**Kick-off: survey drone for the coastal field group**

A university field group needs a battery-driven multirotor drone that carries its ground-survey sensors over shore ice, marsh and rough beach. Its crews now walk those lines, slowly and at some risk. We expect to build 20 a year. It is a middle-priced product: cost counts, but a lost survey day costs more.

**Payload.** 1.8 kg, hung below on four M4 screws at 114 x 124 mm. Sensors are up to 200 mm square and 450 mm tall, and must stand clear of the ground. Their lead ends in a five-pole, A-coded M12 plug and needs 40 to 52 V at 2 A, a trigger and a serial line.

**Flight.** 24 minutes of hovering with payload. Take-off mass at most 15 kg. Full thrust at least 1.7 times the take-off weight, for gusts. The pilot needs a forward camera that tilts from 25° up to 50° down.

**Size.** Ready to fly, with rotors turning, it stays within 1.9 x 1.7 x 0.85 m, the bay of the group's trailer.

**Landing.** Ground sloping up to 15°, and touchdown with 1 m/s of sideways drift, without damage.

**Environment.** -25 to 40 °C, rain and wet snow.

**Handling.** Batteries are changed in the field without tools, in gloves, with the payload in place. The pilot must be able to stop the rotors from afar. Someone beside the landed craft must be able to cut all power from outside.

**Repair.** The group's workshop has a saw, a pillar drill and hand tools. Whatever a bad landing bends first should be replaceable there from stock material.

The choice of processes and suppliers is open. Please come back with a layout, the figures behind it, and a plain statement of what still needs testing.

# The design

**Lift first**

Everything hangs on mass, so I start there. My first budget is 10.2 kg empty and 12 kg with payload. Adding up the pieces as I size them, with 0.3 kg for the cables, comes nearer to 13 and 14.8 kg, so I calculate with 14.8 kg, or 145 N.

The trailer bay limits the rotors. With 90 mm between discs, four rotors could be 805 mm across, 2.04 m² in all. Six on a ring could be only 565 mm, 1.50 m². Hover power goes with one over the root of the area, so six need 16% more. Six could survive a lost motor, but the endurance target is the harder one, so I take four. A lost motor then brings the craft down, and whether the group can work with that stays open until it answers. The flight controller must at least fence the craft in over ground clear of people, with a margin as wide as it flies high, or as far as its speed can carry it in the fall, if that is more. Without that fence it mustn't arm. Neither is in the model yet.

I choose 28 inch propellers, 711 mm. A 30 inch one would also fit, but I want room to load the craft. Motors 1,000 mm apart across and 800 mm fore and aft sweep 1,711 x 1,511 mm.

Each rotor carries 36.3 N in hover over 0.397 m². That takes 36.3^1.5 / √(2 x 1.2 x 0.397) = 224 W of ideal power, or 896 W for four. At 55% overall efficiency it is 1.63 kW. Two 6-cell, 20 Ah packs hold 888 Wh; 80% of that lasts 26 minutes, and just under 25 with a payload that draws its full 2 A. Packs of 16 Ah would save 1 kg, but then last only 22.

The packs go in series, at 44.4 V. Full power is about 4.4 kW: 99 A this way, but 198 A in parallel, too much for a single 150 A plug as main switch.

The motors are bought outrunners of 100 rpm/V, driving the propellers directly. At 65% propeller efficiency, hover needs 224 / 0.65 = 345 W at the shaft, or 1.36 N m at 2,420 rpm, against 1.6 rated. Thrust goes with torque, so the peak of 2.4 N m gives about 64 N. Four give 1.76 times the weight. I use 72 N per motor as the structural load.

**Two booms and a body between them**

An X of four arms would put up to 72 N x 0.64 m = 46 N m into each root at the hub. Instead, two straight booms each carry two motors, and two rails join them. The free boom beyond the corner joint is 327 mm long, so its moment is 24 N m, and the tube runs through the joint unbroken.

The boom is carbon tube, 35 x 32 mm. Its section modulus is 1,270 mm³, so the plain tube sees 19 MPa; stiffness and weight decide. Aluminium of the same size would weigh 448 g against 255 g. Carbon with a 1.5 mm wall dislikes clamps, so a bonded aluminium sleeve lies under every metal clamp and under the outer part of every corner. The light nylon clamps at the boom's middle do without.

The rails are 20 x 30 x 1.5 mm aluminium tube. They plug into four nylon corners, where 6 mm spring pins take up the play. A folded 1.5 mm aluminium deck hangs between them. The packs stand above it in a tray, near the middle, and the payload posts below share the tray's screws. Speed controllers and boards hem in the tray, so the packs take their size upward, to 97 mm, and the hood rises with them. A plain 8 mm cross rod lies on the rails behind the deck.

**Legs that pass between the rotors**

Four straight legs clamped under the booms would turn every sideways push into a moment at the clamp, with a lever of 555 mm. I use an A-frame on each boom instead. Two 16 mm tubes lean 30° from upright, meet 200 mm above the boom, pass through the corners and spread to feet 872 mm apart. Two struts from boom to legs and a low crossbar brace each frame. The discs leave a 290 mm gap over the boom's middle, and the legs rise through it about 50 mm clear of the blade tips.

This braces the frame only in its own plane. Drift fore and aft still bends the legs. With a 2 mm wall I estimate 221 MPa at the strut's bolt for 1 m/s, against a yield of 240. A 1 mm wall has 0.6 of the stiffness, so an impact would stress it 1.29 times as much, 285 MPa, and bend it. Just below the corner's middle, the leg's bolt lies in the frame's plane, where its hole sits on the neutral axis for this bending.

The strut's slit clamp is also worked hard: about 230 MPa at 1.5 N m on its bolt, against the same yield. Thread friction varies the pull by more than the 4% left, so the ring must be thickened before release. The assembly sheet must give that torque.

A 15° slope takes a friction of 0.27, and smooth metal on wet ice has under 0.1, so round feet would slide. The feet are therefore turned from stainless steel to a 60° point. A point that ploughs through ice resists with 2/π times the tangent of its flank's slope. On a leaning leg the flattest flank rises at 30°, which still gives 0.37. One bolt holds each foot in its leg, which drains through a hole just above it.

**Motors, camera and sensors**

Each motor sits on a 3 mm plate over two tube clamps. A 3 mm dowel in each upper half enters both boom and plate, so a new motor comes back upright. All boom holes are drilled in one jig.

The camera can't hang under the belly, where the payload is, so it sits on the front boom's middle, 37 mm above its axis. A 12 V gearmotor tilts it from 30° up to 60° down. A head under 0.1 kg, off balance by 10 mm at most, needs 0.01 N m; the drive is rated at 0.5. The other side turns on a hollow trunnion in a 6800 bearing, and the cable leaves through that.

The flight controller stands in the front bay, away from the power board. With its steel plate it weighs 82 g, on four silicone balls of 0.3 N/mm. That rings at √(1,200 / 0.082) / 2π = 19 Hz, half the rotors' 40 Hz at 2,420 rpm. The satellite receiver and compass stand on a mast on the rear boom.

**Power and cables**

One board puts the packs in series and leads them through a 125 A fuse to four 60 A speed controllers, which are screwed to the deck for cooling. A loop key under the tail carries the whole current, and pulling its T-handle cuts everything but the packs' own heating. The payload has its own fused outlet. Motor leads run inside booms and rails, with a connector behind each boom's end plug. Six holes drain each boom.

**How it is made**

Twenty a year pays for no moulds. Corners, hood, most camera parts and other odd shapes are sintered nylon, which needs no supports and lets one piece hold three tubes at their angles. Flat parts are laser-cut, round ones turned, metal clamps milled from plate. Legs, struts and crossbars are sawn tube, drilled in jigs.

**Assembly and service**

Rails go on the deck first. Each boom gets its sleeves, corners and strut clamps on the bench, then its ready-made looms, and is plugged onto the rails, pinned and bolted. Camera and mast follow, then the A-frames, motors, electronics, packs and hood. Propellers come next, and the loop key last. A leg comes out after seven bolts, and an eighth frees its foot for the new one, which needs a mitre, eight cross holes and a drain hole. The hood lifts off after eight captive thumb screws, and fits either way round.

**Check against the brief**

- Payload: met for 1.8 kg and the screw pattern. The posts end 526 mm above the ground, against 450. Rangefinder, outlet and key lie outside the 200 mm square.
- Payload supply: met when full, at 50.4 V against 52, but not shown at the landing limit of 3.4 V a cell, 40.8 V. That is close to 40 V, so the sag under load is to be tested, and the limit raised if it dips below. The outlet's fuse must be rated for a lasting 2 A, and tested at it. Trigger and serial line are on the same socket.
- Hover time: not shown yet, and to be tested. Hover and a payload drawing its full 2 A take 1.72 kW, and 80% of 888 Wh lasts 24.8 minutes, if the hover test bears out the 55%. Below 53% it misses the 24, and the propellers must grow. At 35% efficiency it would be 16 minutes, and frost shortens it too.
- Mass: 14.8 kg on paper, against 15; to be weighed.
- Thrust: 1.76 times the weight by calculation, against 1.7; to be tested.
- Camera: met, 30° up and 60° down, against 25° and 50°.
- Size: met, 1,711 x 1,511 x 771 mm, against 1,900 x 1,700 x 850.
- Slope: met for tipping, which starts at about 35° with the centre of mass 600 mm up. On ice, 15° takes a friction of 0.27, and the steel points give 0.37 on paper. Their hold, and their wear on stones, are to be tested.
- Drift landing: not shown. The points stop a foot dead, and the margin is 8% of yield with all four legs sharing the push. Two legs taking it all would see √2 times the stress, 313 MPa, and bend. That case must be worked out and the tube enlarged to suit, then tested.
- Cold, heat and wet: to be tested. The packs heat themselves, but the bay is drained rather than sealed, and the motors rely on varnish and bearing shields.
- Battery change: met without tools and with the payload on. Eight screws are slow, and the 16 mm knobs need a trial in gloves.
- Stopping: met beside the craft, where the key cuts all power outside the packs. From afar the radio stops the rotors; its cut and the lock are to be tested at full range. The way to the key leads between the rear discs, so the rotors must be at rest first. The radio's cut, or a lost link after landing, therefore also locks the speed controllers until the key has been out.
- Repair: met for struts, legs and crossbars, which are sawn from stock and drilled. Whether they bend before a bonded nylon corner cracks must still be worked out. Bonded feet and forks would be lost with the old tube, so both are bolted on and move to the new one.
- Volume: the processes suit 20 a year. Cost: not costed; the parts must be priced before release.

Before the power board is ordered, its hole pattern for the 150 A sockets must be held against the supplier's drawing.

design.py (build123d, millimetres) builds the pieces and their assembly, and ends with product, the parts list, where each made piece names the folder of its shop programs. Its other words: bodies: what moves as one, the first standing still; joins: how the copies of a body hold; joints: a tree, each at 0 in the pose drawn; cables: drawn only; order: each copy with the way it comes from, and how far; show: about six seconds of the product at work; yearly: how many are made in a year; spec: the ratings, loads, sizes and flows of such a product; drives: what moves each axis; tools: tool points with their payload; balances: it walks, flies, swims or balances. Part 1 of 4:

FILE: design.py
"""Survey quadcopter: an H-frame with two carbon booms, four direct-drive rotors, two A-frames and a tilting nose camera."""

import functools
import math

from build123d import *


# ---------------------------------------------------------------- sizes
# X runs along the booms, Y from nose to tail. Heights count from the plane of the booms' axes.

M3_CLEAR, M4_CLEAR = 3.4, 4.5
TAPPING_PILOT, SMALL_PILOT = 2.3, 1.7
SLIP, RAIL_PLAY = 0.3, 0.4  # play of a printed socket on a drawn tube, and on an extruded rail
SQUEEZE = 0.97  # a rubber sleeve or plug against what it sits on
CLAMP_GAP, LEAD_IN, SOCKET_LEAD_IN = 1, 0.5, 0.8
M3_INSERT, M4_INSERT = (3, 6), (4, 8)  # heat-set: thread and length
PIN_D, PIN_LEN, PIN_PRESS, PIN_SLIP = 3, 8, 2.98, 3.1  # ISO 2338 dowel, and its holes where it is pressed and where it locates

# Booms
MOTOR_X, BOOM_Y = 500, 400
BOOM_D, BOOM_BORE, BOOM_LEN = 35, 32, 1050
PORT_D, PORT_SEAT, PORT_COUNTERBORE = 16, 20, 19  # cable ports
BUSH_FLANGE_D, BUSH_FLANGE, BUSH_DEPTH, BUSH_HOLE = 18.5, 1.5, 6, 13
CONNECTOR_X, CONNECTOR_LEN, CONNECTOR_PITCH, CONNECTOR_R, COLLAR_T = 478, 32, 5.5, 3.1, 10  # MT60
PHASE_D, BULLET_D, BULLET_PIN, BULLET_LEN = 3, 4.6, 3.5, 5  # 16 AWG leads and their bullet plugs
SLEEVE_D, SLEEVE_BORE, SLEEVE_LEN, SLEEVE_X = 31.8, 29, 50, 128  # anti-crush sleeves
GLUE_HOLE, GLUE_GROOVE, GLUE_GROOVE_DEPTH = 2, 2, 0.4
DRAIN_D, BOOM_DRAINS = 3, (70, 197, 465)  # one between each two sleeves
BUNG_FLANGE, BUNG_DEPTH = 1.5, 6

# A-frames
LEG_D, STRUT_D = 16, 12
LEG_WALL, STRUT_WALL, CROSSBAR_WALL = 2, 2, 1  # the legs bear a landing with 1 m/s of drift, 221 MPa at the strut's bolt
LEG_LEAN, LEG_LEN, LEG_OUT, APEX_Z = 30, 855, 30, 200
SIN_LEAN, COS_LEAN = math.sin(math.radians(LEG_LEAN)), math.cos(math.radians(LEG_LEAN))
FOOT_COLLAR, FOOT_POINT, FOOT_SPIGOT_D, FOOT_SPIGOT = 3, 14, LEG_D - 2 * LEG_WALL - SLIP, 12
BAND_D, BAND_LEN, BAND_FROM_END = 19, 14, 17  # clear of the foot's bolt and the leg's drain hole
STRUT_PLUG_FLANGE, STRUT_PLUG_DEPTH = 4, 8
BOOM_Z = (LEG_LEN + FOOT_COLLAR + FOOT_POINT) * COS_LEAN - APEX_Z
PLATE_T = 2
STRUT_X, STRUT_TOP, STRUT_LEN, STRUT_BOLT_Z = 242, -26, 217, -32
STRUT_OUT = LEG_OUT - LEG_D / 2 - PLATE_T - STRUT_D / 2
GUSSET_ARM, GUSSET_EDGE = 40, 7
APEX_BOLTS = (26, 26 + GUSSET_ARM)
CROSSBAR_Z = -500
FORK_W, FORK_CHEEK_D, FORK_SOCKET_D, FORK_LEN, FORK_SEAT = 22, 17, 16, 38, 17
FORK_TIE, FORK_PAD = 10.5, (8, 18)  # the bolt that holds a fork: its distance from the crossbar's end, and its pads
# Stations down a leg, from the apex
AT_BOOM, AT_STRUT, AT_CROSSBAR = APEX_Z / COS_LEAN, STRUT_X / SIN_LEAN, (APEX_Z - CROSSBAR_Z) / COS_LEAN
CROSSING_Z = APEX_Z - AT_STRUT * COS_LEAN
CROSSBAR_LEN = 2 * (AT_CROSSBAR * SIN_LEAN - FORK_SEAT)
STRUT_HOLES = (STRUT_BOLT_Z, CROSSING_Z + GUSSET_ARM, CROSSING_Z)

# Rails and corners
RAIL_X, RAIL_W, RAIL_H, RAIL_WALL, RAIL_SEAT = 118, 20, 30, 1.5, 28
RAIL_LEN = 2 * (BOOM_Y - RAIL_SEAT)
RAIL_BOLTS, RAIL_BOLT_Z = (40, 60), -8
RAIL_PIN_D, RAIL_PIN_BORE, RAIL_PIN_LEN, SPOT_FACE_D = 6, 4.5, 26, 10.5  # ISO 13337 spring pins round the rail bolts
CORNER_D, CORNER_TIP_D, CORNER_IN, CORNER_TAPER, CORNER_OUT = 44, 40, -16, 28, 55
SOCKET_W, SOCKET_H, SOCKET_LEN, SOCKET_R = 27, 37, 70, 3
LEG_SLEEVE_D, LEG_SLEEVE_LEN, LEG_BRIDGE, LEG_PAD_D, LEG_PAD, LEG_BOLT = 22, 84, (17, 28, 4), 10.5, 23, 34
CORNER_PIN_X, CORNER_PIN_BOSS, CORNER_GLUE_X = 20, 8, 35
WEB_T, WEB_R, WHIP_AT, COAX_AT, COAX_HOLE = 4, 8, (34, 55), (-4, 24), 5
LEG_HOLES = (*APEX_BOLTS, AT_BOOM - LEG_BOLT, AT_STRUT - GUSSET_ARM, AT_STRUT, AT_CROSSBAR, LEG_LEN - FOOT_SPIGOT / 2)
LEG_SIDE_HOLE = AT_BOOM + LEG_BOLT  # where a landing bends the leg most, the bolt lies in the frame's plane, on the neutral axis
GROMMET_HOLE, GROMMET_D, GROMMET_BORE, GROMMET_LIP, GROMMET_Z = 10, 12.6, 7.4, 1.2, 7
FRONT_SIGNAL_Y, FRONT_PHASE_Y, REAR_PHASE_Y, REAR_SIGNAL_Y = GROMMET_YS = (-132, -106, 6, 192)
ROD_D, ROD_LEN, ROD_Y, ROD_Z = 8, 400, 285, 21
SADDLE_W, SADDLE_LEN = 25, 18

# Motor mounts
CLAMP_T, CLAMP_W, CLAMP_H, CLAMP_EAR_H, CLAMP_R, CLAMP_X, CLAMP_BOLT_Y = 8, 56, 21, 17, 2, 20, 23
RING_D, RING_BORE, RING_EARS, RING_DROP, RING_SLIT, RING_BLEND = 46, BOOM_D + 0.1, 2 * (STRUT_OUT - STRUT_D / 2), 38, 3, 3.5
RING_W = STRUT_D
RING_OFFSET = 2  # the ring's outside lies below its bore, so that it is thickest at the roots of its ears
MOTOR_PLATE, MOTOR_PLATE_T, MOTOR_PLATE_HOLE, CLINCH_HOLE = (54, 60, 6), 3, 20, 5.4
MOTOR_Z = CLAMP_H + MOTOR_PLATE_T
MOUNT_PIN_LEN, MOUNT_PIN_PROUD = 6, 1.3  # stands out of the saddle's bore, and ends clear of the boom's sleeve and of the motor's base
SLEEVE_MIDDLES = (SLEEVE_X + SLEEVE_LEN / 2, MOTOR_X, STRUT_X)  # under corner, motor mount and strut clamp

# Motors: 36 slots, 42 N42SH magnets in a steel ring, two 6802 bearings
MOTOR_D, MOTOR_PCD, PEDESTAL_D, PEDESTAL_H, MOTOR_HUB_D = 87, 32, 44, 7, 28
BELL_Z, BELL_TOP, BELL_T, PROP_SEAT_Z = 7, 27, 3, 30
SLOTS, STATOR_D, YOKE_D, STACK_Z, STACK_H, TOOTH_W = 36, 78, 58, 10.5, 10, 2.4
MAGNETS, AIR_GAP, MAGNET_T, MAGNET_W = 42, 0.4, 1.6, 4.8
MOTOR_BEARING, MOTOR_BEARING_ZS = (15, 17.9, 21.1, 24, 5), (3, 17)
LEAD_OUT = (39, 0, 4)

# Propellers, 28 x 9.2 inches: radius, chord, thickness, blade angle and rise of each section
PROP_HUB_D, PROP_HUB_H, PROP_SPIGOT, PROP_PCD, PROP_CAP_D, PROP_CAP_T, PROP_CAP_CHAMFER = 36, 8, 10, 23, 32, 3, 0.5
BLADE = ((12, 22, 6, 0, 0), (40, 29, 6, 16, 1), (80, 50, 6, 24, 2), (130, 62, 5.5, 16, 3), (200, 55, 4.5, 10.5, 5),
         (270, 42, 3.2, 8, 8), (325, 28, 2.2, 6.5, 11), (347, 17, 1.6, 6, 12), (355, 7, 1, 6, 12.5))
PROP_ANGLES = (50, -10, 42, -68)

# Deck, bulkheads and hood
SHEET_T, BEND_R, RELIEF = 1.5, 1.5, 3
DECK_W, DECK_LEN, DECK_Y, DECK_FLANGE = 2 * RAIL_X - RAIL_W, 396, 38, RAIL_H / 2
DECK_FRONT, DECK_REAR = DECK_Y - DECK_LEN / 2, DECK_Y + DECK_LEN / 2
DECK_BOLT_YS, DECK_BOLT_Z = (-140, -28, 84, 196), -9
SPACER_D, SPACER_HOLE, SPACER_LEN, SPACER_FLANGE, SPACER_FLANGE_T, SPACER_LEAD_IN = 5.8, 6, RAIL_W - RAIL_WALL, 8, 1, 0.3
BULKHEAD_T, BULKHEAD_SCREW_XS, BULKHEAD_SCREW_IN, HOOD_SCREW_X = 14, (-88, 0, 88), 9, 50
BULKHEAD_WALL, BULKHEAD_POST, BULKHEAD_PILOT = 2, 11, 10
GASKET_T, GASKET_GAP, GASKET_SIDE, HOOD_STOP_D, HOOD_SPIGOT = 3, 2, 8, 7.5, 1.5
HOOD_BOSS_D, HOOD_BOSS_TOP, WAVE_WASHER = 12, 35, (9, 4.3, 0.5)
KNOB_D, KNOB_H, KNOB_FLUTES, THUMB_WAIST, THUMB_THREAD = 16, 8, 12, 3, 6  # captive thumb screws
SIDE_SCREW_X, SIDE_SCREW_PITCH = 115, 150  # thumb screws that hold the hood's long sides down on the rails
RIVET_NUT_D, RIVET_NUT_LEN, RIVET_NUT_THREAD, RIVET_NUT_HEAD = 6, 8, 5, (7, 0.5)  # M4, as set
THUMB_LEN = WAVE_WASHER[2] + HOOD_BOSS_TOP - RAIL_H / 2 + HOOD_SPIGOT + THUMB_THREAD
HOOD_W, HOOD_R, HOOD_WALL, HOOD_BRIM_T = 244, 8, 1.6, 2.4
HOOD_Z = RAIL_H / 2 + GASKET_GAP
SKIRT_W, SKIRT_LEN, SKIRT_TOP, SKIRT_DRAFT, SKIRT_R, SKIRT_BLEND = 220, 370, 34, 8, 10, 5
HUMP_BASE, HUMP_CROWN, HUMP_TOP = (160, 362), (150, 292), 110  # centred, so that the hood fits either way round
HUMP_R, HUMP_BLEND = 22, 10
POST_FOOT_D, POST_D, POST_WAIST, POST_LEN, POST_THREAD, POST_CORE, POST_PITCH, POST_Y = 12, 8, 7, 28, 12, 3.3, (114, 124), 16

# Batteries
PACK, PACK_Y, PAD_T, PACK_LEAD_Z = (66, 193, 97), 4, 5, 75
PACK_Z = SHEET_T + PAD_T
TRAY_W, TRAY_LEN, TRAY_H = 140, 201, 20
PAD, PAD_HOLE = (130, 189, 4), 9
LINER, LINER_T, LINER_Z = (56, 12), 3, 13
STRAP_W, STRAP_T, STRAP_YS, STRAP_SLOT, STRAP_SLOT_Z = 20, 1.2, (-55, 55), (23, 3), 12
STRAP_RING, STRAP_RING_T, STRAP_RING_X, STRAP_TAIL = (12, 26, 3), 3, -25, 75

# Electronics on the deck
ESC, ESC_X, ESC_YS, ESC_SCREWS, ESC_LEAD_Z = (34, 64, 17), 89.5, (-54, 58), ((0, -24), (0, 24)), 7
FC, FC_Y, FC_PLATE = (54, 38, 15), -119, (90, 40, 5)
# 82 g of controller and steel plate on four balls of 0.3 N/mm ring at 19 Hz, half the rotors' speed in hover
DAMPER_PITCH, DAMPER_D, DAMPER_H, DAMPER_WALL, DAMPER_NECK, DAMPER_LIP = (77, 27), 13, 15, 0.8, 7, (9.4, 1.2)
FC_Z = DAMPER_H + SHEET_T
FC_PORTS, FC_PLUG = (-15, -9, -3, 3, 9, 15), 4
FINDER, FINDER_X, FINDER_LENS_X, FINDER_LENS_D, FINDER_SCREW_X = (36, 21, 12), -14, 5.5, 8, 14.5
RADIO, RADIO_AT = (28, 26, 10), (72, -131)
VIDEO_AT = (-82, 192)
STUB_AT, STUB_D, STUB_LEN, WHIP_D, WHIP_LEN, SMA_D, SMA_HOLE = (-98, 214), 10, 88, 6, 150, 6.35, 6.5
BUTTON_X, BUTTON_Z, BUTTON_D, BUTTON_LEAD_Y, THIN_D = 13, -9, 6, -136, 2
SMALL_NUT = (8, 2)  # across flats and height
OUTLET_AT, OUTLET_THREAD, OUTLET_THREAD_LEN, OUTLET_NUT = (86, 174), 16, 9, (19, 3)  # the payload's M12 socket

# Power board, in its own coordinates
BOARD, BOARD_T, BOARD_CORNER, BOARD_Y, BOARD_SCREWS, BOARD_HOLE = (120, 106), 2.4, 4, 164, (108, 94), 3.2
STANDOFF_D, STANDOFF_LEN = 4.2, 10
BOARD_Z = STANDOFF_LEN - SHEET_T
AS150, AS150_PITCH, AS150_CONTACT, AS150_TAIL, AS150_SIGNALS = (32, 15, 18), 18, 7, 6, (2.8, 2.8)
AS150_WALL, AS150_NOSE, AS150_PLUG_H, AS150_NECK, AS150_NECK_H = 1.2, 10, 16, (27, 10, 4.5), 8
TAIL_HOLE, SIGNAL_HOLE, CONTACT_SPRING = 6.4, 1, 0.08  # a slit contact stands larger than the bore that it springs into
XT60, XT60_PITCH, XT60_HOLE, XT60_FACE, XT60_NOSE, XT60_PLUG_LEN = (9.5, 15.5, 8), 7.2, 2.7, 7.65, (13.8, 6.4, 7.7), 15.5  # XT60PW-F
XT60_LEG_X, XT60_LEG_PITCH, XT60_LEG_SLOT = 6, 13.5, (1.7, 0.6)
PIN_PLAY = 0.2
PACK_SOCKETS, KEY_SOCKET = ((-25, -40), (25, -40)), (41, 12)
ESC_SOCKET_X, ESC_SOCKET_YS = 51, (-30, -11)
SIGNAL_SOCKETS = {"supply": (-54, 17.5), "video": (-54, 33), "link": (30, 30), "payload": (43, 31), "tilt": (54, 33)}
KEY_AT = (KEY_SOCKET[0], BOARD_Y + KEY_SOCKET[1])
KEY_WINDOW, SHROUD, SHROUD_H = (33.4, 16.4, 1), (39, 22, 3), BOARD_Z - GASKET_GAP
GUARD_FOOT, GUARD_TIP, GUARD_H, GUARD_LEAD_IN, GUARD_SCREW_X, GUARD_PILOT = (58, 26, 6), (42, 25, 4), 26, 2.5, 23, 9
GRIP_STEM, GRIP_LEN, GRIP_BAR = (31, 15, 7), 29, (64, 8)
LOOP_D, LOOP = 7, ((AS150_PITCH / 2, 0, 2), (AS150_PITCH / 2, 0, 37), (18, -40, 44), (12, -84, 57), (-11, -80, 55), (-6, -38, 45), (-AS150_PITCH / 2, 0, 37), (-AS150_PITCH / 2, 0, 2))

# Nose camera and satellite mast, about the middle of a boom
CAP_LEN, CAP_W, CAP_DEPTH, CAP_R, CAP_BLEND = 74, 60, 24, 18, 3
CAP_SCREWS, CAP_SEAT, CAP_COUNTERBORE = (40, 48), 4.5, 8
BARREL_D, FLANGE_H, FLANGE_FROM = 42, 11, 14
TILT_Y, TILT_Z, TILT_RANGE = -20, 37, (-30, 60)
HEAD_D, HEAD_W, HEAD_WALL, HEAD_ROOM, HEAD_BOSS_D, HEAD_BLEND = 40, 52, 2.5, 34, 15, 3
LENS_D, LENS_HOOD_D, LENS_REACH = 14, 21, 27
WINDOW_D, WINDOW_T = 17, 1.1
HATCH_Y, HATCH_SCREWS, HATCH_HOLE, HATCH_COUNTERBORE, HATCH_SEAT = 9, ((21.5, 9), (-21.5, -9)), 2.6, 4.8, 4
HATCH_GASKET, HATCH_GASKET_T, HATCH_GAP, HATCH_STOP_D = (HEAD_W, 35, 4), 1.5, 1, 4.6
MODULE, MODULE_Y, MODULE_SCREWS, LEDGE_W, HEAD_PILOT = 26, -6, ((10.5, 10.5), (-10.5, -10.5)), 5, 6.5
GEAR_COUNTERBORE, GEAR_SEAT = 6.4, 2
GEAR_X, GEAR_WALL, GEAR_D, GEAR_LEN, ENCODER_LEN = 32, 5, 36, 25, 17
GEAR_PCD, GEAR_PILOT, GEAR_SHAFT, GEAR_FLAT, GEAR_SHAFT_LEN = 28, 12, 6, 5.5, 15
TILT_BEARING = (10, 12.9, 16.1, 19, 5)  # 6800
CHEEK_T, CHEEK_D, CHEEK_EAR_D, CHEEK_SHOULDER, CHEEK_PAD, CHEEK_SCREWS = 8, 26, 10, 17, 10, ((-24, 10), (8, 25))
CHEEK_SEAT = TILT_BEARING[3] + 0.01  # G7 for the 6800 bearing, which floats in it: the gearmotor's shaft locates the head
HUB_D, HUB_BORE, HUB_LEN, HUB_CHAMFER, HUB_SCREW = 14, 6.02, 8, 0.3, (3, 4)
TRUNNION_D = TILT_BEARING[0] + 0.01  # m5 in the bearing
TRUNNION_BUSH = (8, 1.5, 5, 3.2)  # flange, its thickness, depth and hole
TRUNNION_BORE, TRUNNION_LEN, TRUNNION_HEAD, TRUNNION_HEAD_T = 6, 22, 12.5, 2
SHELF_Y, SHELF_Z, SHELF_T, SHELF_BOSS_D, SHELF_BOSS_H = 52, 14.5, 5, 5.5, 2
TILT_BOARD, TILT_BOARD_CORNER, TILT_BOARD_SCREWS, TILT_BOARD_HOLE = (46, 42), 2, (39, 35), 2.5
THIN_BOARD_T = 1.6
TILT_PLUG_X, TILT_PLUG_YS, TILT_PLUG_Z = 17.6, {"motor": -6, "supply": 9}, SHELF_Z + 6.5
PLUG_BACK_X, WIRE_ROOM = TILT_PLUG_X + 6.4, 9  # the back of a mated JST PH plug, and the room in which its wires gather into their sleeve
COVER, COVER_WALL, COVER_CORNER, COVER_NOTCH, COVER_PILOT = (60, 47, 14), 1.6, 4, 5, 8
COVER_X = PLUG_BACK_X + WIRE_ROOM + COVER_WALL - COVER[0] / 2
RECEIVER, WHISKER_D, WHISKER_ROOT, WHISKER_TIP, RECEIVER_PLUG_X = (36, 20, 10), 1.5, (25.5, -4), (28, -16, 133), -10
LID, LID_SCREWS, PLINTH_H, RECEIVER_SEAT = (45, 41), ((0, -15), (0, 15)), 3, 1.5
TILT_BOARD_Z, LID_Z = SHELF_Z + SHELF_BOSS_H, SHELF_Z + COVER[2]
RECEIVER_Z, LID_ROOM = LID_Z + RECEIVER_SEAT, RECEIVER_SEAT + RECEIVER[2] + GASKET_GAP
# The mast leans toward the body, which leaves the antenna a clear sky from 15 degrees up
MAST_LEAN, MAST_LEN, MAST_SEAT, MAST_SOCKET, MAST_CONE, MAST_BOLT, MAST_PAD = 35, 160, 22, 30, (28, 22), 15, (8, 25)
PUCK_AT, PUCK_D, PUCK_H, PUCK_PLATE, PUCK_SCREWS = (0, 112, 162), 60, 16, (48, 3), ((-17, 0), (17, 0), (0, 18))

# ---------------------------------------------------------------- helpers
X, Y, Z = Vector(1, 0, 0), Vector(0, 1, 0), Vector(0, 0, 1)
UP = (Align.CENTER, Align.CENTER, Align.MIN)
CUT = Mode.SUBTRACT


def at(point, way=Z):
    """A place whose z axis points along way."""
    return Location(Plane(tuple(point), z_dir=tuple(way)))


def boss(d, start, way, length, mode=Mode.ADD):
    with Locations(at(start, way)):
        Cylinder(d / 2, length, align=UP, mode=mode)


def bore(d, start, way, length):
    boss(d, start, way, length, CUT)


def insert_hole(insert, start, way):
    bore(insert[0] + 1, start, way, insert[1] + 1.5)


def block(xs, ys, zs, mode=Mode.ADD):
    with Locations((sum(xs) / 2, sum(ys) / 2, sum(zs) / 2)):
        Box(*(abs(b - a) for a, b in (xs, ys, zs)), mode=mode)


def about(size, middle=0):
    return middle - size / 2, middle + size / 2


def grid(pitch, middle=(0, 0)):
    return [(x, y) for x in about(pitch[0], middle[0]) for y in about(pitch[1], middle[1])]


def bolt_circle(d):
    return grid((d * math.sqrt(0.5),) * 2)


def outline(points, plane=Plane.XZ):
    with BuildSketch(plane) as sketch:
        Polygon(*points, align=None)
    return sketch.sketch


def rounded(width, length, radius, plane=Plane.XY, middle=(0, 0)):
    with BuildSketch(plane) as sketch:
        with Locations(middle):
            RectangleRounded(width, length, radius)
    return sketch.sketch


def hexagon(flats, plane):
    with BuildSketch(plane) as sketch:
        RegularPolygon(flats / 2, 6, major_radius=False)
    return sketch.sketch


def annulus(outer, inner, plane=Plane.XY):
    with BuildSketch(plane) as sketch:
        Circle(outer / 2)
        Circle(inner / 2, mode=CUT)
    return sketch.sketch


def lobes(points, radius, plane=Plane.XY):
    """The polygon through the points, grown by a radius."""
    with BuildSketch(plane) as sketch:
        Polygon(*points, align=None)
        offset(amount=radius)
    return sketch.sketch


def make_tube(outer, inner, length):
    with BuildPart() as tube:
        extrude(annulus(outer, inner), amount=length)
    return tube.part


# ---------------------------------------------------------------- standard parts
HEADS = {3: (5.5, 3, 2.5), 4: (7, 4, 3)}
BUTTON_HEADS = {3: (5.7, 1.65, 2), 4: (7.6, 2.2, 2.5)}
PAN_HEADS = {2.2: (4.2, 1.8), 2.9: (5.5, 2.4)}
NUTS = {3: (5.5, 2.4, 4), 4: (7, 3.2, 5)}
SCREW_FLANGE, NUT_FLANGE = (9.4, 0.8), (9.8, 1)


@functools.cache
def make_cap_screw(d, length):
    head, high, key = HEADS[d]
    with BuildPart() as screw:
        revolve(outline([(0, -length), (0.4 * d, -length), (d / 2, 0.1 * d - length), (d / 2, 0), (head / 2, 0), (head / 2, 0.9 * high), (0.45 * head, high), (0, high)]))
        extrude(hexagon(key, Plane.XY.offset(high)), amount=-0.55 * high, mode=CUT)
    return screw.part


@functools.cache
def make_button_screw(d, length):
    head, high, key = BUTTON_HEADS[d]
    with BuildPart() as screw:
        revolve(outline([(0, -length), (0.4 * d, -length), (d / 2, 0.1 * d - length), (d / 2, 0), (head / 2, 0), (head / 2, 0.15 * high), (0.4 * head, 0.65 * high), (0.23 * head, high), (0, high)]))
        extrude(hexagon(key, Plane.XY.offset(high)), amount=-0.6 * high, mode=CUT)
    return screw.part


def make_set_screw(d, length):
    with BuildPart() as screw:
        revolve(outline([(0, -length), (d / 3, -length), (d / 2, d / 6 - length), (d / 2, 0), (0, 0)]))
        extrude(hexagon(d / 2, Plane.XY), amount=-length / 2, mode=CUT)
    return screw.part


@functools.cache
def make_tapping_screw(d, length):
    head, high = PAN_HEADS[d]
    with BuildPart() as screw:
        revolve(outline([(0, -length), (0.1 * d, -length), (d / 2, 0.8 * d - length), (d / 2, 0), (head / 2, 0), (head / 2, 0.55 * high), (head / 3, high), (0, high)]))
        with Locations((0, 0, high)), PolarLocations(0, 2, angular_range=180):
            Box(head / 2, d / 5, high, mode=CUT)
    return screw.part


@functools.cache
def make_locknut(d):
    flats, body, high = NUTS[d]
    with BuildPart() as nut:
        extrude(hexagon(flats, Plane.XY), amount=body)
        boss(flats - 0.4, (0, 0, body), Z, high - body)
        bore(d, (0, 0, 0), Z, high)
    return nut.part


@functools.cache
def make_flanged_screw(length):
    """ISO 7380-2, M4: its flange spreads the load on nylon."""
    screw = make_button_screw(4, length)
    with BuildPart() as flanged:
        add(screw)
        extrude(annulus(SCREW_FLANGE[0], 4), amount=SCREW_FLANGE[1])
    return flanged.part


@functools.cache
def make_flanged_locknut():
    nut = make_locknut(4)
    with BuildPart() as flanged:
        with Locations((0, 0, NUT_FLANGE[1])):
            add(nut)
        extrude(annulus(NUT_FLANGE[0], 4), amount=NUT_FLANGE[1])
    return flanged.part


@functools.cache
def make_insert(d, length):
    with BuildPart() as insert:
        extrude(annulus(d + 1, d), amount=-length)
    return insert.part


def make_clinch_nut():
    with BuildPart() as nut:
        extrude(annulus(7.9, 4), amount=2)
        extrude(annulus(CLINCH_HOLE, 4), amount=-0.9)
    return nut.part


def make_rivet_nut():
    """Its head bears on z = 0."""
    head, high = RIVET_NUT_HEAD
    with BuildPart() as nut:
        boss(head, (0, 0, 0), Z, high)
        boss(RIVET_NUT_D, (0, 0, -RIVET_NUT_LEN), Z, RIVET_NUT_LEN)
        bore(4, (0, 0, -RIVET_NUT_LEN), Z, RIVET_NUT_LEN)
        bore(M4_CLEAR, (0, 0, RIVET_NUT_THREAD - RIVET_NUT_LEN), Z, RIVET_NUT_LEN)
    return nut.part


def make_panel_nut(d, flats, high):
    with BuildPart() as nut:
        extrude(hexagon(flats, Plane.XY), amount=high)
        bore(d, (0, 0, 0), Z, high)
    return nut.part


@functools.cache
def make_dowel_pin(length):
    with BuildPart() as pin:
        Cylinder(PIN_D / 2, length, align=UP)
        chamfer(pin.edges().filter_by(GeomType.CIRCLE), 0.1 * PIN_D)
    return pin.part


def make_spring_pin():
    """Springs out in corner and rail, which leaves the joint no play, and takes its bolt's pull off both."""
    with BuildPart() as pin:
        extrude(annulus(RAIL_PIN_D, RAIL_PIN_BORE), amount=-RAIL_PIN_LEN)
        chamfer(pin.edges().filter_by(GeomType.CIRCLE).sort_by(SortBy.RADIUS)[-2:], SPACER_LEAD_IN)
        block((0, RAIL_PIN_D), about(0.4), (-RAIL_PIN_LEN, 0), CUT)
    return pin.part


def make_thumb_screw():
    """Its thread is wound through the insert in the hood, in which its waist then hangs captive."""
    waist = THUMB_THREAD - THUMB_LEN
    with BuildPart() as screw:
        revolve(outline([(0, -THUMB_LEN), (1.6, -THUMB_LEN), (2, 0.4 - THUMB_LEN), (2, waist), (THUMB_WAIST / 2, waist), (THUMB_WAIST / 2, 0),
                         (KNOB_D / 2, 0), (KNOB_D / 2, KNOB_H - 1), (KNOB_D / 2 - 1, KNOB_H), (0, KNOB_H)]))
        with PolarLocations(KNOB_D / 2 + 0.5, KNOB_FLUTES):
            Cylinder(1.3, KNOB_H, align=UP, mode=CUT)
    return screw.part


def make_damper():
    """A hollow ball whose necks button into deck and plate. Its lower end is closed against the weather."""
    lip_d, lip = DAMPER_LIP
    with BuildPart() as damper:
        with Locations((0, 0, DAMPER_H / 2)):
            Sphere(DAMPER_D / 2)
        for z, way in ((0, -Z), (DAMPER_H, Z)):
            boss(lip_d, (0, 0, z), -way, 3)
            boss(DAMPER_NECK, (0, 0, z), way, SHEET_T)
            boss(lip_d, Z * z + way * SHEET_T, way, lip)
        with Locations((0, 0, DAMPER_H / 2)):
            Sphere(DAMPER_D / 2 - DAMPER_WALL, mode=CUT)
        bore(DAMPER_NECK - 2, (0, 0, 0), Z, 2 * DAMPER_H)
    return damper.part


def make_grommet(opening):
    inner, neck, lip, half = opening / 2, GROMMET_HOLE / 2, GROMMET_D / 2, RAIL_WALL / 2
    with BuildPart() as grommet:
        revolve(outline([(inner, -half - GROMMET_LIP), (lip, -half - GROMMET_LIP), (lip, -half), (neck, -half), (neck, half), (lip, half), (lip, half + GROMMET_LIP), (inner, half + GROMMET_LIP)]))
    return grommet.part


def make_tube_plug(outer, inner, flange, depth, hole):
    with BuildPart() as plug:
        extrude(annulus(outer, hole), amount=flange)
        extrude(annulus(inner / SQUEEZE, hole), amount=-depth)
    return plug.part


# ---------------------------------------------------------------- booms, corners and rails
def make_boom():
    """Drilled in one jig, so that its pin holes set corners and motor mounts true to each other. The holes are"""
    with BuildPart() as boom:
        extrude(annulus(BOOM_D, BOOM_BORE, Plane.YZ), amount=BOOM_LEN / 2, both=True)
        for x in (-RAIL_X, 0, RAIL_X):
            bore(PORT_D, (x, 0, 0), Y, BOOM_D)
        for side in (1, -1):
            bore(PIN_SLIP, (side * (RAIL_X + CORNER_PIN_X), 0, 0), -Y, BOOM_D)
            for x in about(2 * CLAMP_X, MOTOR_X):
                bore(PIN_SLIP, (side * x, 0, 0), Z, BOOM_D)
            for x in SLEEVE_MIDDLES:
                bore(GLUE_HOLE, (side * x, -BOOM_D, 0), Y, 2 * BOOM_D)
            for x in BOOM_DRAINS:
                bore(DRAIN_D, (side * x, 0, 0), -Z, BOOM_D)
    return boom.part


# The three phases where they pass a plug or a connector: up and across
POLES = [(CONNECTOR_PITCH / math.sqrt(3) * math.cos(k * math.tau / 3), CONNECTOR_PITCH / math.sqrt(3) * math.sin(k * math.tau / 3)) for k in range(3)]


def make_boom_plug():
    """Grips each of the motor's leads in a hole of its own."""
    with BuildPart() as plug:
        boss(BOOM_D, (0, 0, 0), Z, BUNG_FLANGE)
        boss(SLEEVE_BORE / SQUEEZE, (0, 0, 0), -Z, BUNG_DEPTH)
        for x, y in POLES:
            bore(PHASE_D, (x, y, BUNG_FLANGE), -Z, BUNG_FLANGE + BUNG_DEPTH)
    return plug.part


def make_boom_sleeve():
    """Pushed in dry until a peg in the boom's glue hole drops into its groove. Epoxy then goes in there, until it shows at the hole opposite."""
    with BuildPart() as sleeve:
        extrude(annulus(SLEEVE_D, SLEEVE_BORE), amount=SLEEVE_LEN)
        chamfer(sleeve.edges().filter_by(GeomType.CIRCLE).sort_by(SortBy.RADIUS)[-2:], LEAD_IN)
        extrude(annulus(BOOM_D, SLEEVE_D - 2 * GLUE_GROOVE_DEPTH, Plane.XY.offset(SLEEVE_LEN / 2)), amount=GLUE_GROOVE / 2, both=True, mode=CUT)
    return sleeve.part


@functools.cache
def make_right_corner():
    """Joins boom, rail and leg. It is slid onto the boom dry, pinned, and then filled with toughened epoxy. Its origin is where the rail's axis meets the boom's."""
    down_leg, outward = Vector(SIN_LEAN, 0, -COS_LEAN), Vector(COS_LEAN, 0, SIN_LEAN)
    on_leg = Vector(AT_BOOM * SIN_LEAN - RAIL_X, -LEG_OUT, 0)
    leg_bolts = [(on_leg + down_leg * s - way * LEG_PAD / 2, way) for s, way in ((-LEG_BOLT, Y), (LEG_BOLT, outward))]
    with BuildPart() as corner:
        revolve(outline([(CORNER_IN, 0), (CORNER_IN, CORNER_D / 2 - 1), (CORNER_IN + 1, CORNER_D / 2), (CORNER_TAPER, CORNER_D / 2), (CORNER_OUT, CORNER_TIP_D / 2), (CORNER_OUT, 0)], Plane.XY), Axis.X)
        extrude(rounded(SOCKET_W, SOCKET_H, SOCKET_R, Plane.XZ), amount=-SOCKET_LEN)
        # Web between boom and rail, which also carries a whip aerial
        extrude(lobes([(0, 0), (CORNER_OUT - WEB_R - 1, 0), WHIP_AT, (0, SOCKET_LEN - WEB_R - 1)], WEB_R), amount=WEB_T / 2, both=True)
        # Leg sleeve on its bridge
        boss(LEG_SLEEVE_D, on_leg - down_leg * LEG_SLEEVE_LEN / 2, down_leg, LEG_SLEEVE_LEN)
        extrude(rounded(*LEG_BRIDGE, Plane(on_leg, x_dir=down_leg.cross(Y), z_dir=Y)), amount=LEG_OUT)
        for start, way in leg_bolts:
            boss(LEG_PAD_D, start, way, LEG_PAD)
        # The pin that sets it on the boom, and the epoxy's way in and out
        boss(CORNER_PIN_BOSS, (CORNER_PIN_X, 0, 0), -Y, BOOM_BORE / 2 + PIN_LEN)
        bore(PIN_SLIP, (CORNER_PIN_X, 0, 0), -Y, CORNER_D)
        bore(BOOM_D + SLIP + 2 * GLUE_GROOVE_DEPTH, (CORNER_GLUE_X - GLUE_GROOVE, 0, 0), X, 2 * GLUE_GROOVE)
        bore(GLUE_HOLE, (CORNER_GLUE_X, 0, -CORNER_D), Z, 2 * CORNER_D)
        # Seats, each with its lead-in
        seat = (BOOM_D + SLIP) / 2
        revolve(outline([(CORNER_IN, 0), (CORNER_IN, seat + SOCKET_LEAD_IN), (CORNER_IN + SOCKET_LEAD_IN, seat), (CORNER_OUT, seat), (CORNER_OUT, 0)], Plane.XY), Axis.X, mode=CUT)
        block(about(RAIL_W + RAIL_PLAY), (RAIL_SEAT, SOCKET_LEN), about(RAIL_H + RAIL_PLAY), CUT)
        with Locations(Plane((0, SOCKET_LEN, 0), x_dir=X, z_dir=-Y)):
            Wedge(RAIL_W + 2, 1, RAIL_H + 2, 1, 1, RAIL_W + 1, RAIL_H + 1, rotation=(90, 0, 0), align=(Align.CENTER, Align.MIN, Align.CENTER), mode=CUT)
        seat, half = (LEG_D + SLIP) / 2, LEG_SLEEVE_LEN / 2
        revolve(outline([(0, -half), (seat, -half), (seat, half - SOCKET_LEAD_IN), (seat + SOCKET_LEAD_IN, half), (0, half)], Plane(on_leg, x_dir=Y, z_dir=Y.cross(down_leg))), Axis(on_leg, down_leg), mode=CUT)
        # Cable chamber from the boom's port to the rail
        bore(PORT_D, (0, 0, 0), Y, PORT_SEAT)
        block(about(RAIL_W + RAIL_PLAY), (PORT_SEAT, RAIL_SEAT), about(RAIL_H - 2 * RAIL_WALL), CUT)
        bore(COAX_HOLE, (*COAX_AT, -SOCKET_H), Z, 2 * SOCKET_H)  # the coax enters above; water drains below
        bore(SMA_HOLE, (*WHIP_AT, -WEB_T), Z, 2 * WEB_T)
        for start, way in leg_bolts:
            bore(M4_CLEAR, start, way, LEG_PAD)
        for y in RAIL_BOLTS:
            bore(RAIL_PIN_D, (-SOCKET_W / 2, y, RAIL_BOLT_Z), X, SOCKET_W)
            for side in (1, -1):
                bore(SPOT_FACE_D, (side * RAIL_PIN_LEN / 2, y, RAIL_BOLT_Z), X * side, SOCKET_W - RAIL_PIN_LEN)
    return corner.part


def make_left_corner():
    right = make_right_corner()
    with BuildPart() as corner:
        add(right)
        mirror(about=Plane.YZ, mode=Mode.REPLACE)
    return corner.part


# Holes through both walls of a rail: y, z and diameter
RAIL_HOLES = [(end * (BOOM_Y - y), RAIL_BOLT_Z, RAIL_PIN_D) for end in (-1, 1) for y in RAIL_BOLTS] + [(y, DECK_BOLT_Z, M3_CLEAR) for y in (*DECK_BOLT_YS, ROD_Y)]
RIVET_NUT_HOLES = [(SIDE_SCREW_X - RAIL_X, y) for y in about(SIDE_SCREW_PITCH, DECK_Y)]


@functools.cache
def make_right_rail():
    with BuildPart() as rail:
        with BuildSketch(Plane.XZ):
            Rectangle(RAIL_W, RAIL_H)
            Rectangle(RAIL_W - 2 * RAIL_WALL, RAIL_H - 2 * RAIL_WALL, mode=CUT)
        extrude(amount=RAIL_LEN / 2, both=True)
        for y, z, d in RAIL_HOLES:
            bore(d, (-RAIL_W / 2, y, z), X, RAIL_W)
        for y in GROMMET_YS:
            bore(GROMMET_HOLE, (0, y, GROMMET_Z), -X, RAIL_W)
        for y in DECK_BOLT_YS:
            bore(SPACER_HOLE, (0, y, DECK_BOLT_Z), X, RAIL_W)
        for x, y in RIVET_NUT_HOLES:
            bore(RIVET_NUT_D, (x, y, 0), Z, RAIL_H)
    return rail.part


def make_left_rail():
    right = make_right_rail()
    with BuildPart() as rail:
        add(right)
        mirror(about=Plane.YZ, mode=Mode.REPLACE)
    return rail.part


def make_rail_spacer():
    """Goes through the rail's outer wall and bears on the inner one, so that a deck bolt doesn't crush the tube."""
    with BuildPart() as spacer:
        extrude(annulus(SPACER_D, M3_CLEAR), amount=-SPACER_LEN)
        chamfer(spacer.edges().group_by(Axis.Z)[0].sort_by(SortBy.RADIUS)[-1], SPACER_LEAD_IN)
        extrude(annulus(SPACER_FLANGE, M3_CLEAR), amount=SPACER_FLANGE_T)
    return spacer.part


def make_cross_rod():
    with BuildPart() as rod:
        Cylinder(ROD_D / 2, ROD_LEN, align=UP)
    return rod.part


def make_rod_saddle():
    with BuildPart() as saddle:
        with BuildSketch(Plane.YZ):
            SlotCenterPoint((0, (ROD_Z + DECK_BOLT_Z) / 2), (0, ROD_Z), SADDLE_LEN)
            with Locations((0, ROD_Z)):
                Circle((ROD_D + SLIP) / 2, mode=CUT)
            with Locations((0, DECK_BOLT_Z)):
                Circle(M3_CLEAR / 2, mode=CUT)
        extrude(amount=SADDLE_W / 2, both=True)
        block(about(RAIL_W + RAIL_PLAY), about(2 * SADDLE_LEN), (-RAIL_H, RAIL_H / 2), CUT)
    return saddle.part


# ---------------------------------------------------------------- A-frames
def make_leg():
    """Hangs along -z from the apex, where it is mitred against its mate."""
    with BuildPart() as leg:
        extrude(annulus(LEG_D, LEG_D - 2 * LEG_WALL, Plane.XY.offset(LEG_D)), amount=-LEG_LEN - LEG_D)
        split(bisect_by=Plane((0, 0, 0), z_dir=(COS_LEAN, 0, -SIN_LEAN)))
        for station in LEG_HOLES:
            bore(M4_CLEAR, (0, -LEG_D, -station), Y, 2 * LEG_D)
        bore(M4_CLEAR, (-LEG_D, 0, -LEG_SIDE_HOLE), X, 2 * LEG_D)
        bore(DRAIN_D, (0, 0, FOOT_SPIGOT + DRAIN_D / 2 - LEG_LEN), -X, LEG_D)  # in the underside, just above the foot
    return leg.part


def make_foot():
    """Its 60 degree point bites into ice. A bolt holds it, so that it can move to a new leg."""
    with BuildPart() as foot:
        revolve(outline([(0, -FOOT_SPIGOT), (FOOT_SPIGOT_D / 2 - LEAD_IN, -FOOT_SPIGOT), (FOOT_SPIGOT_D / 2, LEAD_IN - FOOT_SPIGOT), (FOOT_SPIGOT_D / 2, 0), (LEG_D / 2, 0), (LEG_D / 2, FOOT_COLLAR), (0, FOOT_COLLAR + FOOT_POINT)]))
        bore(M4_CLEAR, (0, -LEG_D / 2, -FOOT_SPIGOT / 2), Y, LEG_D)
    return foot.part


def make_apex_plate():
    with BuildPart() as plate:
        with BuildSketch() as sketch:
            for side in (-1, 1):
                way = Vector(side * SIN_LEAN, -COS_LEAN)
                SlotCenterPoint(way * APEX_BOLTS[-1] / 2, way * APEX_BOLTS[-1], LEG_D)
                with Locations(*(way * station for station in APEX_BOLTS)):
                    Circle(M4_CLEAR / 2, mode=CUT)
            fillet(sketch.vertices().sort_by_distance((0, -LEG_D))[0], 2)
        extrude(amount=PLATE_T)
    return plate.part


GUSSET_HOLES = [(0, 0), (0, GUSSET_ARM), (-GUSSET_ARM * SIN_LEAN, GUSSET_ARM * COS_LEAN)]


def make_gusset():
    with BuildPart() as gusset:
        extrude(lobes(GUSSET_HOLES, GUSSET_EDGE), amount=PLATE_T)
        for x, y in GUSSET_HOLES:
            bore(M4_CLEAR, (x, y, 0), Z, PLATE_T)
    return gusset.part


def make_strut():
    with BuildPart() as strut:
        extrude(annulus(STRUT_D, STRUT_D - 2 * STRUT_WALL), amount=-STRUT_LEN)
        for z in STRUT_HOLES:
            bore(M4_CLEAR, (0, -STRUT_D, z - STRUT_TOP), Y, 2 * STRUT_D)
    return strut.part


def strut_clamp_outline():
    with BuildSketch() as sketch:
        with Locations((0, -RING_OFFSET)):
            Circle(RING_D / 2)
        Rectangle(RING_EARS, RING_DROP, align=(Align.CENTER, Align.MAX))
        corners = sketch.vertices().group_by(Axis.Y)
        fillet(corners[1], RING_BLEND)
        fillet(sketch.vertices().group_by(Axis.Y)[0], CLAMP_R)
    return sketch.sketch


def make_strut_clamp():
    """A slit ring over a sleeve of the boom: one bolt, at 1.5 N m, draws it shut and holds the strut."""
    with BuildPart() as clamp:
        extrude(strut_clamp_outline(), amount=-RING_W)
        bore(RING_BORE, (0, 0, 0), -Z, RING_W)
        block(about(RING_SLIT), (-RING_DROP, 0), (-RING_W, 0), CUT)
        bore(M4_CLEAR, (-RING_EARS / 2, STRUT_BOLT_Z, -RING_W / 2), X, RING_EARS)
    return clamp.part


def make_crossbar():
    with BuildPart() as crossbar:
        extrude(annulus(STRUT_D, STRUT_D - 2 * CROSSBAR_WALL), amount=CROSSBAR_LEN)
        for z in (FORK_TIE, CROSSBAR_LEN - FORK_TIE):
            bore(M3_CLEAR, (0, -STRUT_D, z), Y, 2 * STRUT_D)
    return crossbar.part


def make_crossbar_fork():
    """Straddles a leg from inside, so that the crossbar drops out with its forks once the two fork bolts are drawn."""
    down_leg, outward = Vector(SIN_LEAN, 0, -COS_LEAN), Vector(COS_LEAN, 0, SIN_LEAN)
    with BuildPart() as fork:
        with BuildSketch(Plane.XZ):
            SlotCenterPoint((-FORK_SEAT / 4, 0), (0, 0), FORK_CHEEK_D)
        extrude(amount=FORK_W / 2, both=True)
        boss(FORK_SOCKET_D, (0, 0, 0), -X, FORK_LEN)
        boss(FORK_PAD[0], (-FORK_SEAT - FORK_TIE, -FORK_PAD[1] / 2, 0), Y, FORK_PAD[1])
        with BuildSketch(Plane((0, 0, 0), x_dir=outward, z_dir=down_leg)):
            SlotCenterPoint((LEG_D, 0), (0, 0), LEG_D + SLIP)
        extrude(amount=FORK_LEN, both=True, mode=CUT)
        bore(STRUT_D + SLIP, (-FORK_SEAT, 0, 0), -X, FORK_LEN)
        bore(M3_CLEAR, (-FORK_SEAT - FORK_TIE, -FORK_PAD[1] / 2, 0), Y, FORK_PAD[1])
        bore(M4_CLEAR, (0, -FORK_W / 2, 0), Y, FORK_W)
    return fork.part


# ---------------------------------------------------------------- motor mounts, motors and propellers
def clamp_outline(height):
    """Half a tube clamp. Where the ears are lower than the back, the back is round."""
    with BuildSketch() as sketch:
        with Locations((0, (height + CLAMP_GAP / 2) / 2)):
            Rectangle(CLAMP_W, height - CLAMP_GAP / 2)
        chamfer(sketch.vertices(), 1)
        if height < CLAMP_H:
            Circle(CLAMP_H)
            split(bisect_by=Plane.XZ.offset(-CLAMP_GAP / 2), keep=Keep.BOTTOM)
            fillet([v for v in sketch.vertices().group_by(Axis.Y)[-1] if abs(v.X) < CLAMP_H], RING_BLEND)
        Circle(BOOM_D / 2, mode=CUT)
    return sketch.sketch


def make_clamp_half(height):
    with BuildPart() as clamp:
        extrude(clamp_outline(height), amount=-CLAMP_T)
        for x in (-CLAMP_BOLT_Y, CLAMP_BOLT_Y):
            bore(M4_CLEAR, (x, 0, -CLAMP_T / 2), Y, height)
    return clamp.part


def make_motor_saddle():
    """Its pin stands out both ways: into the boom, which sets the rotor's axis, and into the motor plate."""
    half = make_clamp_half(CLAMP_H)
    with BuildPart() as saddle:
        add(half)
        bore(PIN_PRESS, (0, 0, -CLAMP_T / 2), Y, CLAMP_H)
    return saddle.part


def make_motor_clamp():
    return make_clamp_half(CLAMP_EAR_H)


CLAMP_BOLTS = grid((2 * CLAMP_X, 2 * CLAMP_BOLT_Y))


def make_motor_plate():
    with BuildPart() as plate:
        with BuildSketch():
            RectangleRounded(*MOTOR_PLATE)
            Circle(MOTOR_PLATE_HOLE / 2, mode=CUT)
            with Locations(*bolt_circle(MOTOR_PCD)):  # motor base: 4 x M4 on a 32 circle
                Circle(M4_CLEAR / 2, mode=CUT)
            with Locations(*CLAMP_BOLTS):
                Circle(CLINCH_HOLE / 2, mode=CUT)
            with Locations((-CLAMP_X, 0), (CLAMP_X, 0)):
                Circle((PIN_D + SLIP) / 2, mode=CUT)
        extrude(amount=MOTOR_PLATE_T)
    return plate.part


def make_motor_base():
    _, _, shoulder, seat, width = MOTOR_BEARING
    low, high = MOTOR_BEARING_ZS
    with BuildPart() as base:
        revolve(outline([(seat / 2, 0), (PEDESTAL_D / 2, 0), (PEDESTAL_D / 2, PEDESTAL_H), (MOTOR_HUB_D / 2, PEDESTAL_H), (MOTOR_HUB_D / 2, high + width), (seat / 2, high + width),
                         (seat / 2, high), (shoulder / 2 + 0.5, high), (shoulder / 2 + 0.5, low + width), (seat / 2, low + width)]))
        with BuildSketch(Plane.XY.offset(LEAD_OUT[2])):  # guard ring on four spokes
            Circle(MOTOR_D / 2 - 1)
            Circle(MOTOR_D / 2 - 5, mode=CUT)
            with PolarLocations((PEDESTAL_D + MOTOR_D) / 4 - 2, 4):
                Rectangle((MOTOR_D - PEDESTAL_D) / 2, 10)
        extrude(amount=2)
        for x, y in bolt_circle(MOTOR_PCD):
            bore(4, (x, y, 0), Z, PEDESTAL_H - 0.5)
    return base.part


def make_motor_stator():
    with BuildPart() as stator:
        with BuildSketch(Plane.XY.offset(STACK_Z)):
            with PolarLocations(STATOR_D / 2, SLOTS):
                Rectangle(2, 5.2)
                Rectangle((STATOR_D - YOKE_D) / 2 + 1, TOOTH_W, align=(Align.MAX, Align.CENTER))
            Circle(STATOR_D / 2, mode=Mode.INTERSECT)
            Circle(YOKE_D / 2)
            Circle(MOTOR_HUB_D / 2, mode=CUT)
            with PolarLocations((YOKE_D + MOTOR_HUB_D) / 4 - 0.5, 8):
                Circle(4.5, mode=CUT)
        extrude(amount=STACK_H)
    return stator.part


def make_motor_winding():
    inner, outer = YOKE_D / 2 + 0.5, STATOR_D / 2 - 1.5
    with BuildPart() as winding:
        with Locations((0, 0, STACK_Z + STACK_H / 2)), PolarLocations((inner + outer) / 2, SLOTS):
            Box(outer - inner, 2 * TOOTH_W, STACK_H + 4)
            Box(outer - inner, TOOTH_W, STACK_H, mode=CUT)
        extrude(annulus(YOKE_D + 3, YOKE_D - 2, Plane.XY.offset(STACK_Z - 2.5)), amount=1.5)
    return winding.part


def make_motor_rotor():
    """The bell with its hollow shaft and the propeller seat: a 10 spigot and 4 x M3 on a 23 circle."""
    shaft, collar, _, _, width = MOTOR_BEARING
    rim, under, top_bearing = MOTOR_D / 2, BELL_TOP - BELL_T, MOTOR_BEARING_ZS[1] + width
    spigot = PROP_SEAT_Z + PROP_HUB_H + PROP_CAP_T
    with BuildPart() as rotor:
        revolve(outline([(shaft / 2 - 2, 0.5), (shaft / 2, 0.5), (shaft / 2, 2), (shaft / 2 - 0.35, 2), (shaft / 2 - 0.35, 3), (shaft / 2, 3), (shaft / 2, top_bearing), (collar / 2, top_bearing), (collar / 2, under),
                         (rim - 1, under), (rim - 1, BELL_Z), (rim, BELL_Z), (rim, BELL_TOP - 2), (rim - 2, BELL_TOP), (PROP_HUB_D / 2 + 2, BELL_TOP), (PROP_HUB_D / 2, PROP_SEAT_Z),
                         (PROP_SPIGOT / 2 - 0.03, PROP_SEAT_Z), (PROP_SPIGOT / 2 - 0.03, spigot - 0.5), (PROP_SPIGOT / 2 - 0.5, spigot), (0, spigot), (0, under), (shaft / 2 - 2, under)]))
        with BuildSketch(Plane.XY.offset(under)):  # cooling windows
            Circle(rim - 5)
            Circle(PROP_HUB_D / 2 + 4, mode=CUT)
            with PolarLocations(rim / 2, 6):
                Rectangle(rim, 7, mode=CUT)
        extrude(amount=BELL_T, mode=CUT)
        for x, y in bolt_circle(PROP_PCD):
            bore(3, (x, y, under), Z, PROP_SEAT_Z - under)
    return rotor.part


def make_motor_magnets():
    face = STATOR_D / 2 + AIR_GAP
    with BuildPart() as magnets:
        with BuildSketch(Plane.XY.offset(STACK_Z - 0.5)):
            Circle(MOTOR_D / 2 - 1)
            Circle(face + MAGNET_T - 0.2, mode=CUT)
            with PolarLocations(face + MAGNET_T / 2, MAGNETS):
                Rectangle(MAGNET_T, MAGNET_W)
        extrude(amount=STACK_H + 1)
    return magnets.part


def make_motor_circlip():
    with BuildPart() as clip:
        extrude(annulus(MOTOR_BEARING[1], MOTOR_BEARING[0] - 0.7), amount=1)
        block((0, MOTOR_BEARING[1]), about(3), (0, 1), CUT)
    return clip.part


def make_inner_ring(bearing):
    return make_tube(bearing[1], bearing[0], bearing[4])


def make_outer_ring(bearing):
    """The balls and shields are drawn as part of it"""
    _, inner, shoulder, outside, width = bearing
    with BuildPart() as ring:
        extrude(annulus(outside, shoulder), amount=width)
        extrude(annulus(shoulder, inner + 0.1, Plane.XY.offset(0.3)), amount=width - 0.6)
    return ring.part


def blade_section(radius, chord, thick, angle, rise):
    """A cambered aerofoil, its leading edge toward +y."""
    camber = min(0.04 * chord, 0.15 * angle)
    plane = Plane((radius, 0, PROP_HUB_H / 2 + rise), x_dir=(0, math.cos(math.radians(angle)), math.sin(math.radians(angle))), z_dir=X)
    shape = ((1, 0.06), (0.7, 0.32), (0.35, 0.5), (0.1, 0.38))
    upper, lower = ([((0.45 - s) * chord, 4 * camber * s * (1 - s) + side * half * thick) for s, half in shape] for side in (1, -1))
    with BuildSketch(plane) as section:
        with BuildLine():
            Spline(*upper, (0.45 * chord, 0), *lower[::-1])
            Line(lower[0], upper[0])
        make_face()
    return section.sketch

@functools.cache
def make_ccw_propeller():
    with BuildPart() as blade:
        loft([blade_section(*row) for row in BLADE])
    with BuildPart() as propeller:
        Cylinder(PROP_HUB_D / 2, PROP_HUB_H, align=UP)
        with PolarLocations(0, 2):
            add(blade.part)
        bore(PROP_SPIGOT, (0, 0, 0), Z, PROP_HUB_H)
        for x, y in bolt_circle(PROP_PCD):
            bore(M3_CLEAR, (x, y, 0), Z, PROP_HUB_H)
    return propeller.part


def make_cw_propeller():
    other_hand = make_ccw_propeller()
    with BuildPart() as propeller:
        add(other_hand)
        mirror(about=Plane.XZ, mode=Mode.REPLACE)
    return propeller.part


PROP_CAP_BORE = PROP_SPIGOT + 0.2


def make_propeller_cap():
    with BuildPart() as cap:
        extrude(annulus(PROP_CAP_D, PROP_CAP_BORE), amount=PROP_CAP_T)
        chamfer(cap.edges().group_by(Axis.Z)[-1].sort_by(SortBy.RADIUS)[-1], PROP_CAP_CHAMFER)
        for x, y in bolt_circle(PROP_PCD):
            bore(M3_CLEAR, (x, y, 0), Z, PROP_CAP_T)
    return cap.part


# ---------------------------------------------------------------- body
def pan_floor(width, length, reach=0):
    """The floor of a folded pan, notched at its corners; its four tabs run on by reach past the start of the bends."""
    fold = BEND_R + SHEET_T
    with BuildSketch() as floor:
        Rectangle(width - 2 * fold + 2 * reach, length - 2 * (fold + RELIEF))
        Rectangle(width - 2 * (fold + RELIEF), length - 2 * fold + 2 * reach)
        fillet([v for v in floor.vertices() if abs(v.X) < width / 2 - fold - 1 and abs(v.Y) < length / 2 - fold - 1], BEND_R)
    return floor.sketch


def make_pan(width, length, height):
    """A sheet pan with four flanges folded up, its underside on z = 0."""
    fold = BEND_R + SHEET_T
    with BuildPart() as pan:
        extrude(pan_floor(width, length), amount=SHEET_T)
        for way, reach, span in ((X, width, length), (-X, width, length), (Y, length, width), (-Y, length, width)):
            span -= 2 * (fold + RELIEF)
            with BuildSketch(Plane(way * (reach / 2 - fold) + Z * fold, x_dir=way, z_dir=way.cross(Z))):
                Circle(fold)
                Circle(BEND_R, mode=CUT)
                Rectangle(fold, fold, align=(Align.MIN, Align.MAX), mode=Mode.INTERSECT)
            extrude(amount=span / 2, both=True)
            with BuildSketch(Plane(way * reach / 2 + Z * fold, x_dir=Z.cross(way), z_dir=way)) as flange:
                Rectangle(span, height - fold, align=(Align.CENTER, Align.MIN))
                fillet(flange.vertices().group_by(Axis.Y)[-1], RELIEF)
            extrude(amount=-SHEET_T)
    return pan.part


POSTS = grid(POST_PITCH, (0, POST_Y))
DAMPERS = grid(DAMPER_PITCH, (0, FC_Y))
STANDOFFS = grid(BOARD_SCREWS, (0, BOARD_Y))
ESCS = [(side * ESC_X, y) for y in ESC_YS for side in (1, -1)]
ESC_HOLES = [(x + dx, y + dy) for x, y in ESCS for dx, dy in ESC_SCREWS]
FINDER_HOLES = [(x, FC_Y) for x in about(2 * FINDER_SCREW_X, FINDER_X)]
GUARD_HOLES = [(x, KEY_AT[1]) for x in about(2 * GUARD_SCREW_X, KEY_AT[0])]
BULKHEAD_HOLES = [(x, y) for y in (DECK_FRONT + BULKHEAD_SCREW_IN, DECK_REAR - BULKHEAD_SCREW_IN) for x in BULKHEAD_SCREW_XS]
END_SCREWS, SIDE_SCREWS = grid((2 * HOOD_SCREW_X, DECK_LEN - BULKHEAD_T)), grid((2 * SIDE_SCREW_X, SIDE_SCREW_PITCH))
HOOD_SCREWS = END_SCREWS + SIDE_SCREWS
# The deck's round holes, by diameter
DECK_HOLES = {
    M3_CLEAR: ESC_HOLES + FINDER_HOLES + GUARD_HOLES + BULKHEAD_HOLES,
    DAMPER_NECK: DAMPERS,
    OUTLET_THREAD + SLIP: [OUTLET_AT],
    M4_CLEAR: POSTS,
    SMA_HOLE: [STUB_AT],
    FINDER_LENS_D + 0.5: [(x, FC_Y) for x in about(2 * FINDER_LENS_X, FINDER_X)],
    GROMMET_HOLE: [(BUTTON_X, BUTTON_LEAD_Y)],
}


def make_deck():
    """A pan with its flanges down, between the rails. Its top lies in the plane of the booms."""
    pan = make_pan(DECK_W, DECK_LEN, DECK_FLANGE)
    with BuildPart() as deck:
        with Locations(Location((0, DECK_Y, 0), (0, 180, 0))):
            add(pan)
        with BuildSketch():
            for d, places in (*DECK_HOLES.items(), (STANDOFF_D, STANDOFFS)):
                with Locations(*places):
                    Circle(d / 2)
            with Locations(KEY_AT):
                RectangleRounded(*KEY_WINDOW)
        extrude(amount=-SHEET_T, mode=CUT)
        for y in DECK_BOLT_YS:
            bore(M3_CLEAR, (-DECK_W / 2, y, DECK_BOLT_Z), X, DECK_W)
        bore(BUTTON_D + SLIP, (BUTTON_X, DECK_FRONT, BUTTON_Z), Y, SHEET_T)
    return deck.part


def make_bulkhead():
    """Closes the body between the rails, level with their tops. Its outer face is y = 0."""
    posts = sorted((-HOOD_SCREW_X, *BULKHEAD_SCREW_XS, HOOD_SCREW_X))
    with BuildPart() as bulkhead:
        block(about(DECK_W - 2 * SLIP), (0, BULKHEAD_T), (0, RAIL_H / 2))
        for a, b in zip(posts, posts[1:]):
            extrude(rounded(b - a - BULKHEAD_POST, RAIL_H / 2 - 2 * BULKHEAD_WALL, 2, Plane.XZ.offset(-BULKHEAD_T), ((a + b) / 2, RAIL_H / 4)), amount=BULKHEAD_T - BULKHEAD_WALL, mode=CUT)
        for x in BULKHEAD_SCREW_XS:
            bore(TAPPING_PILOT, (x, BULKHEAD_SCREW_IN, 0), Z, BULKHEAD_PILOT)
        for x in (-HOOD_SCREW_X, HOOD_SCREW_X):
            bore(HOOD_STOP_D + 2 * SLIP, (x, BULKHEAD_T / 2, RAIL_H / 2), -Z, HOOD_SPIGOT)
            insert_hole(M4_INSERT, (x, BULKHEAD_T / 2, RAIL_H / 2 - HOOD_SPIGOT), -Z)
    return bulkhead.part
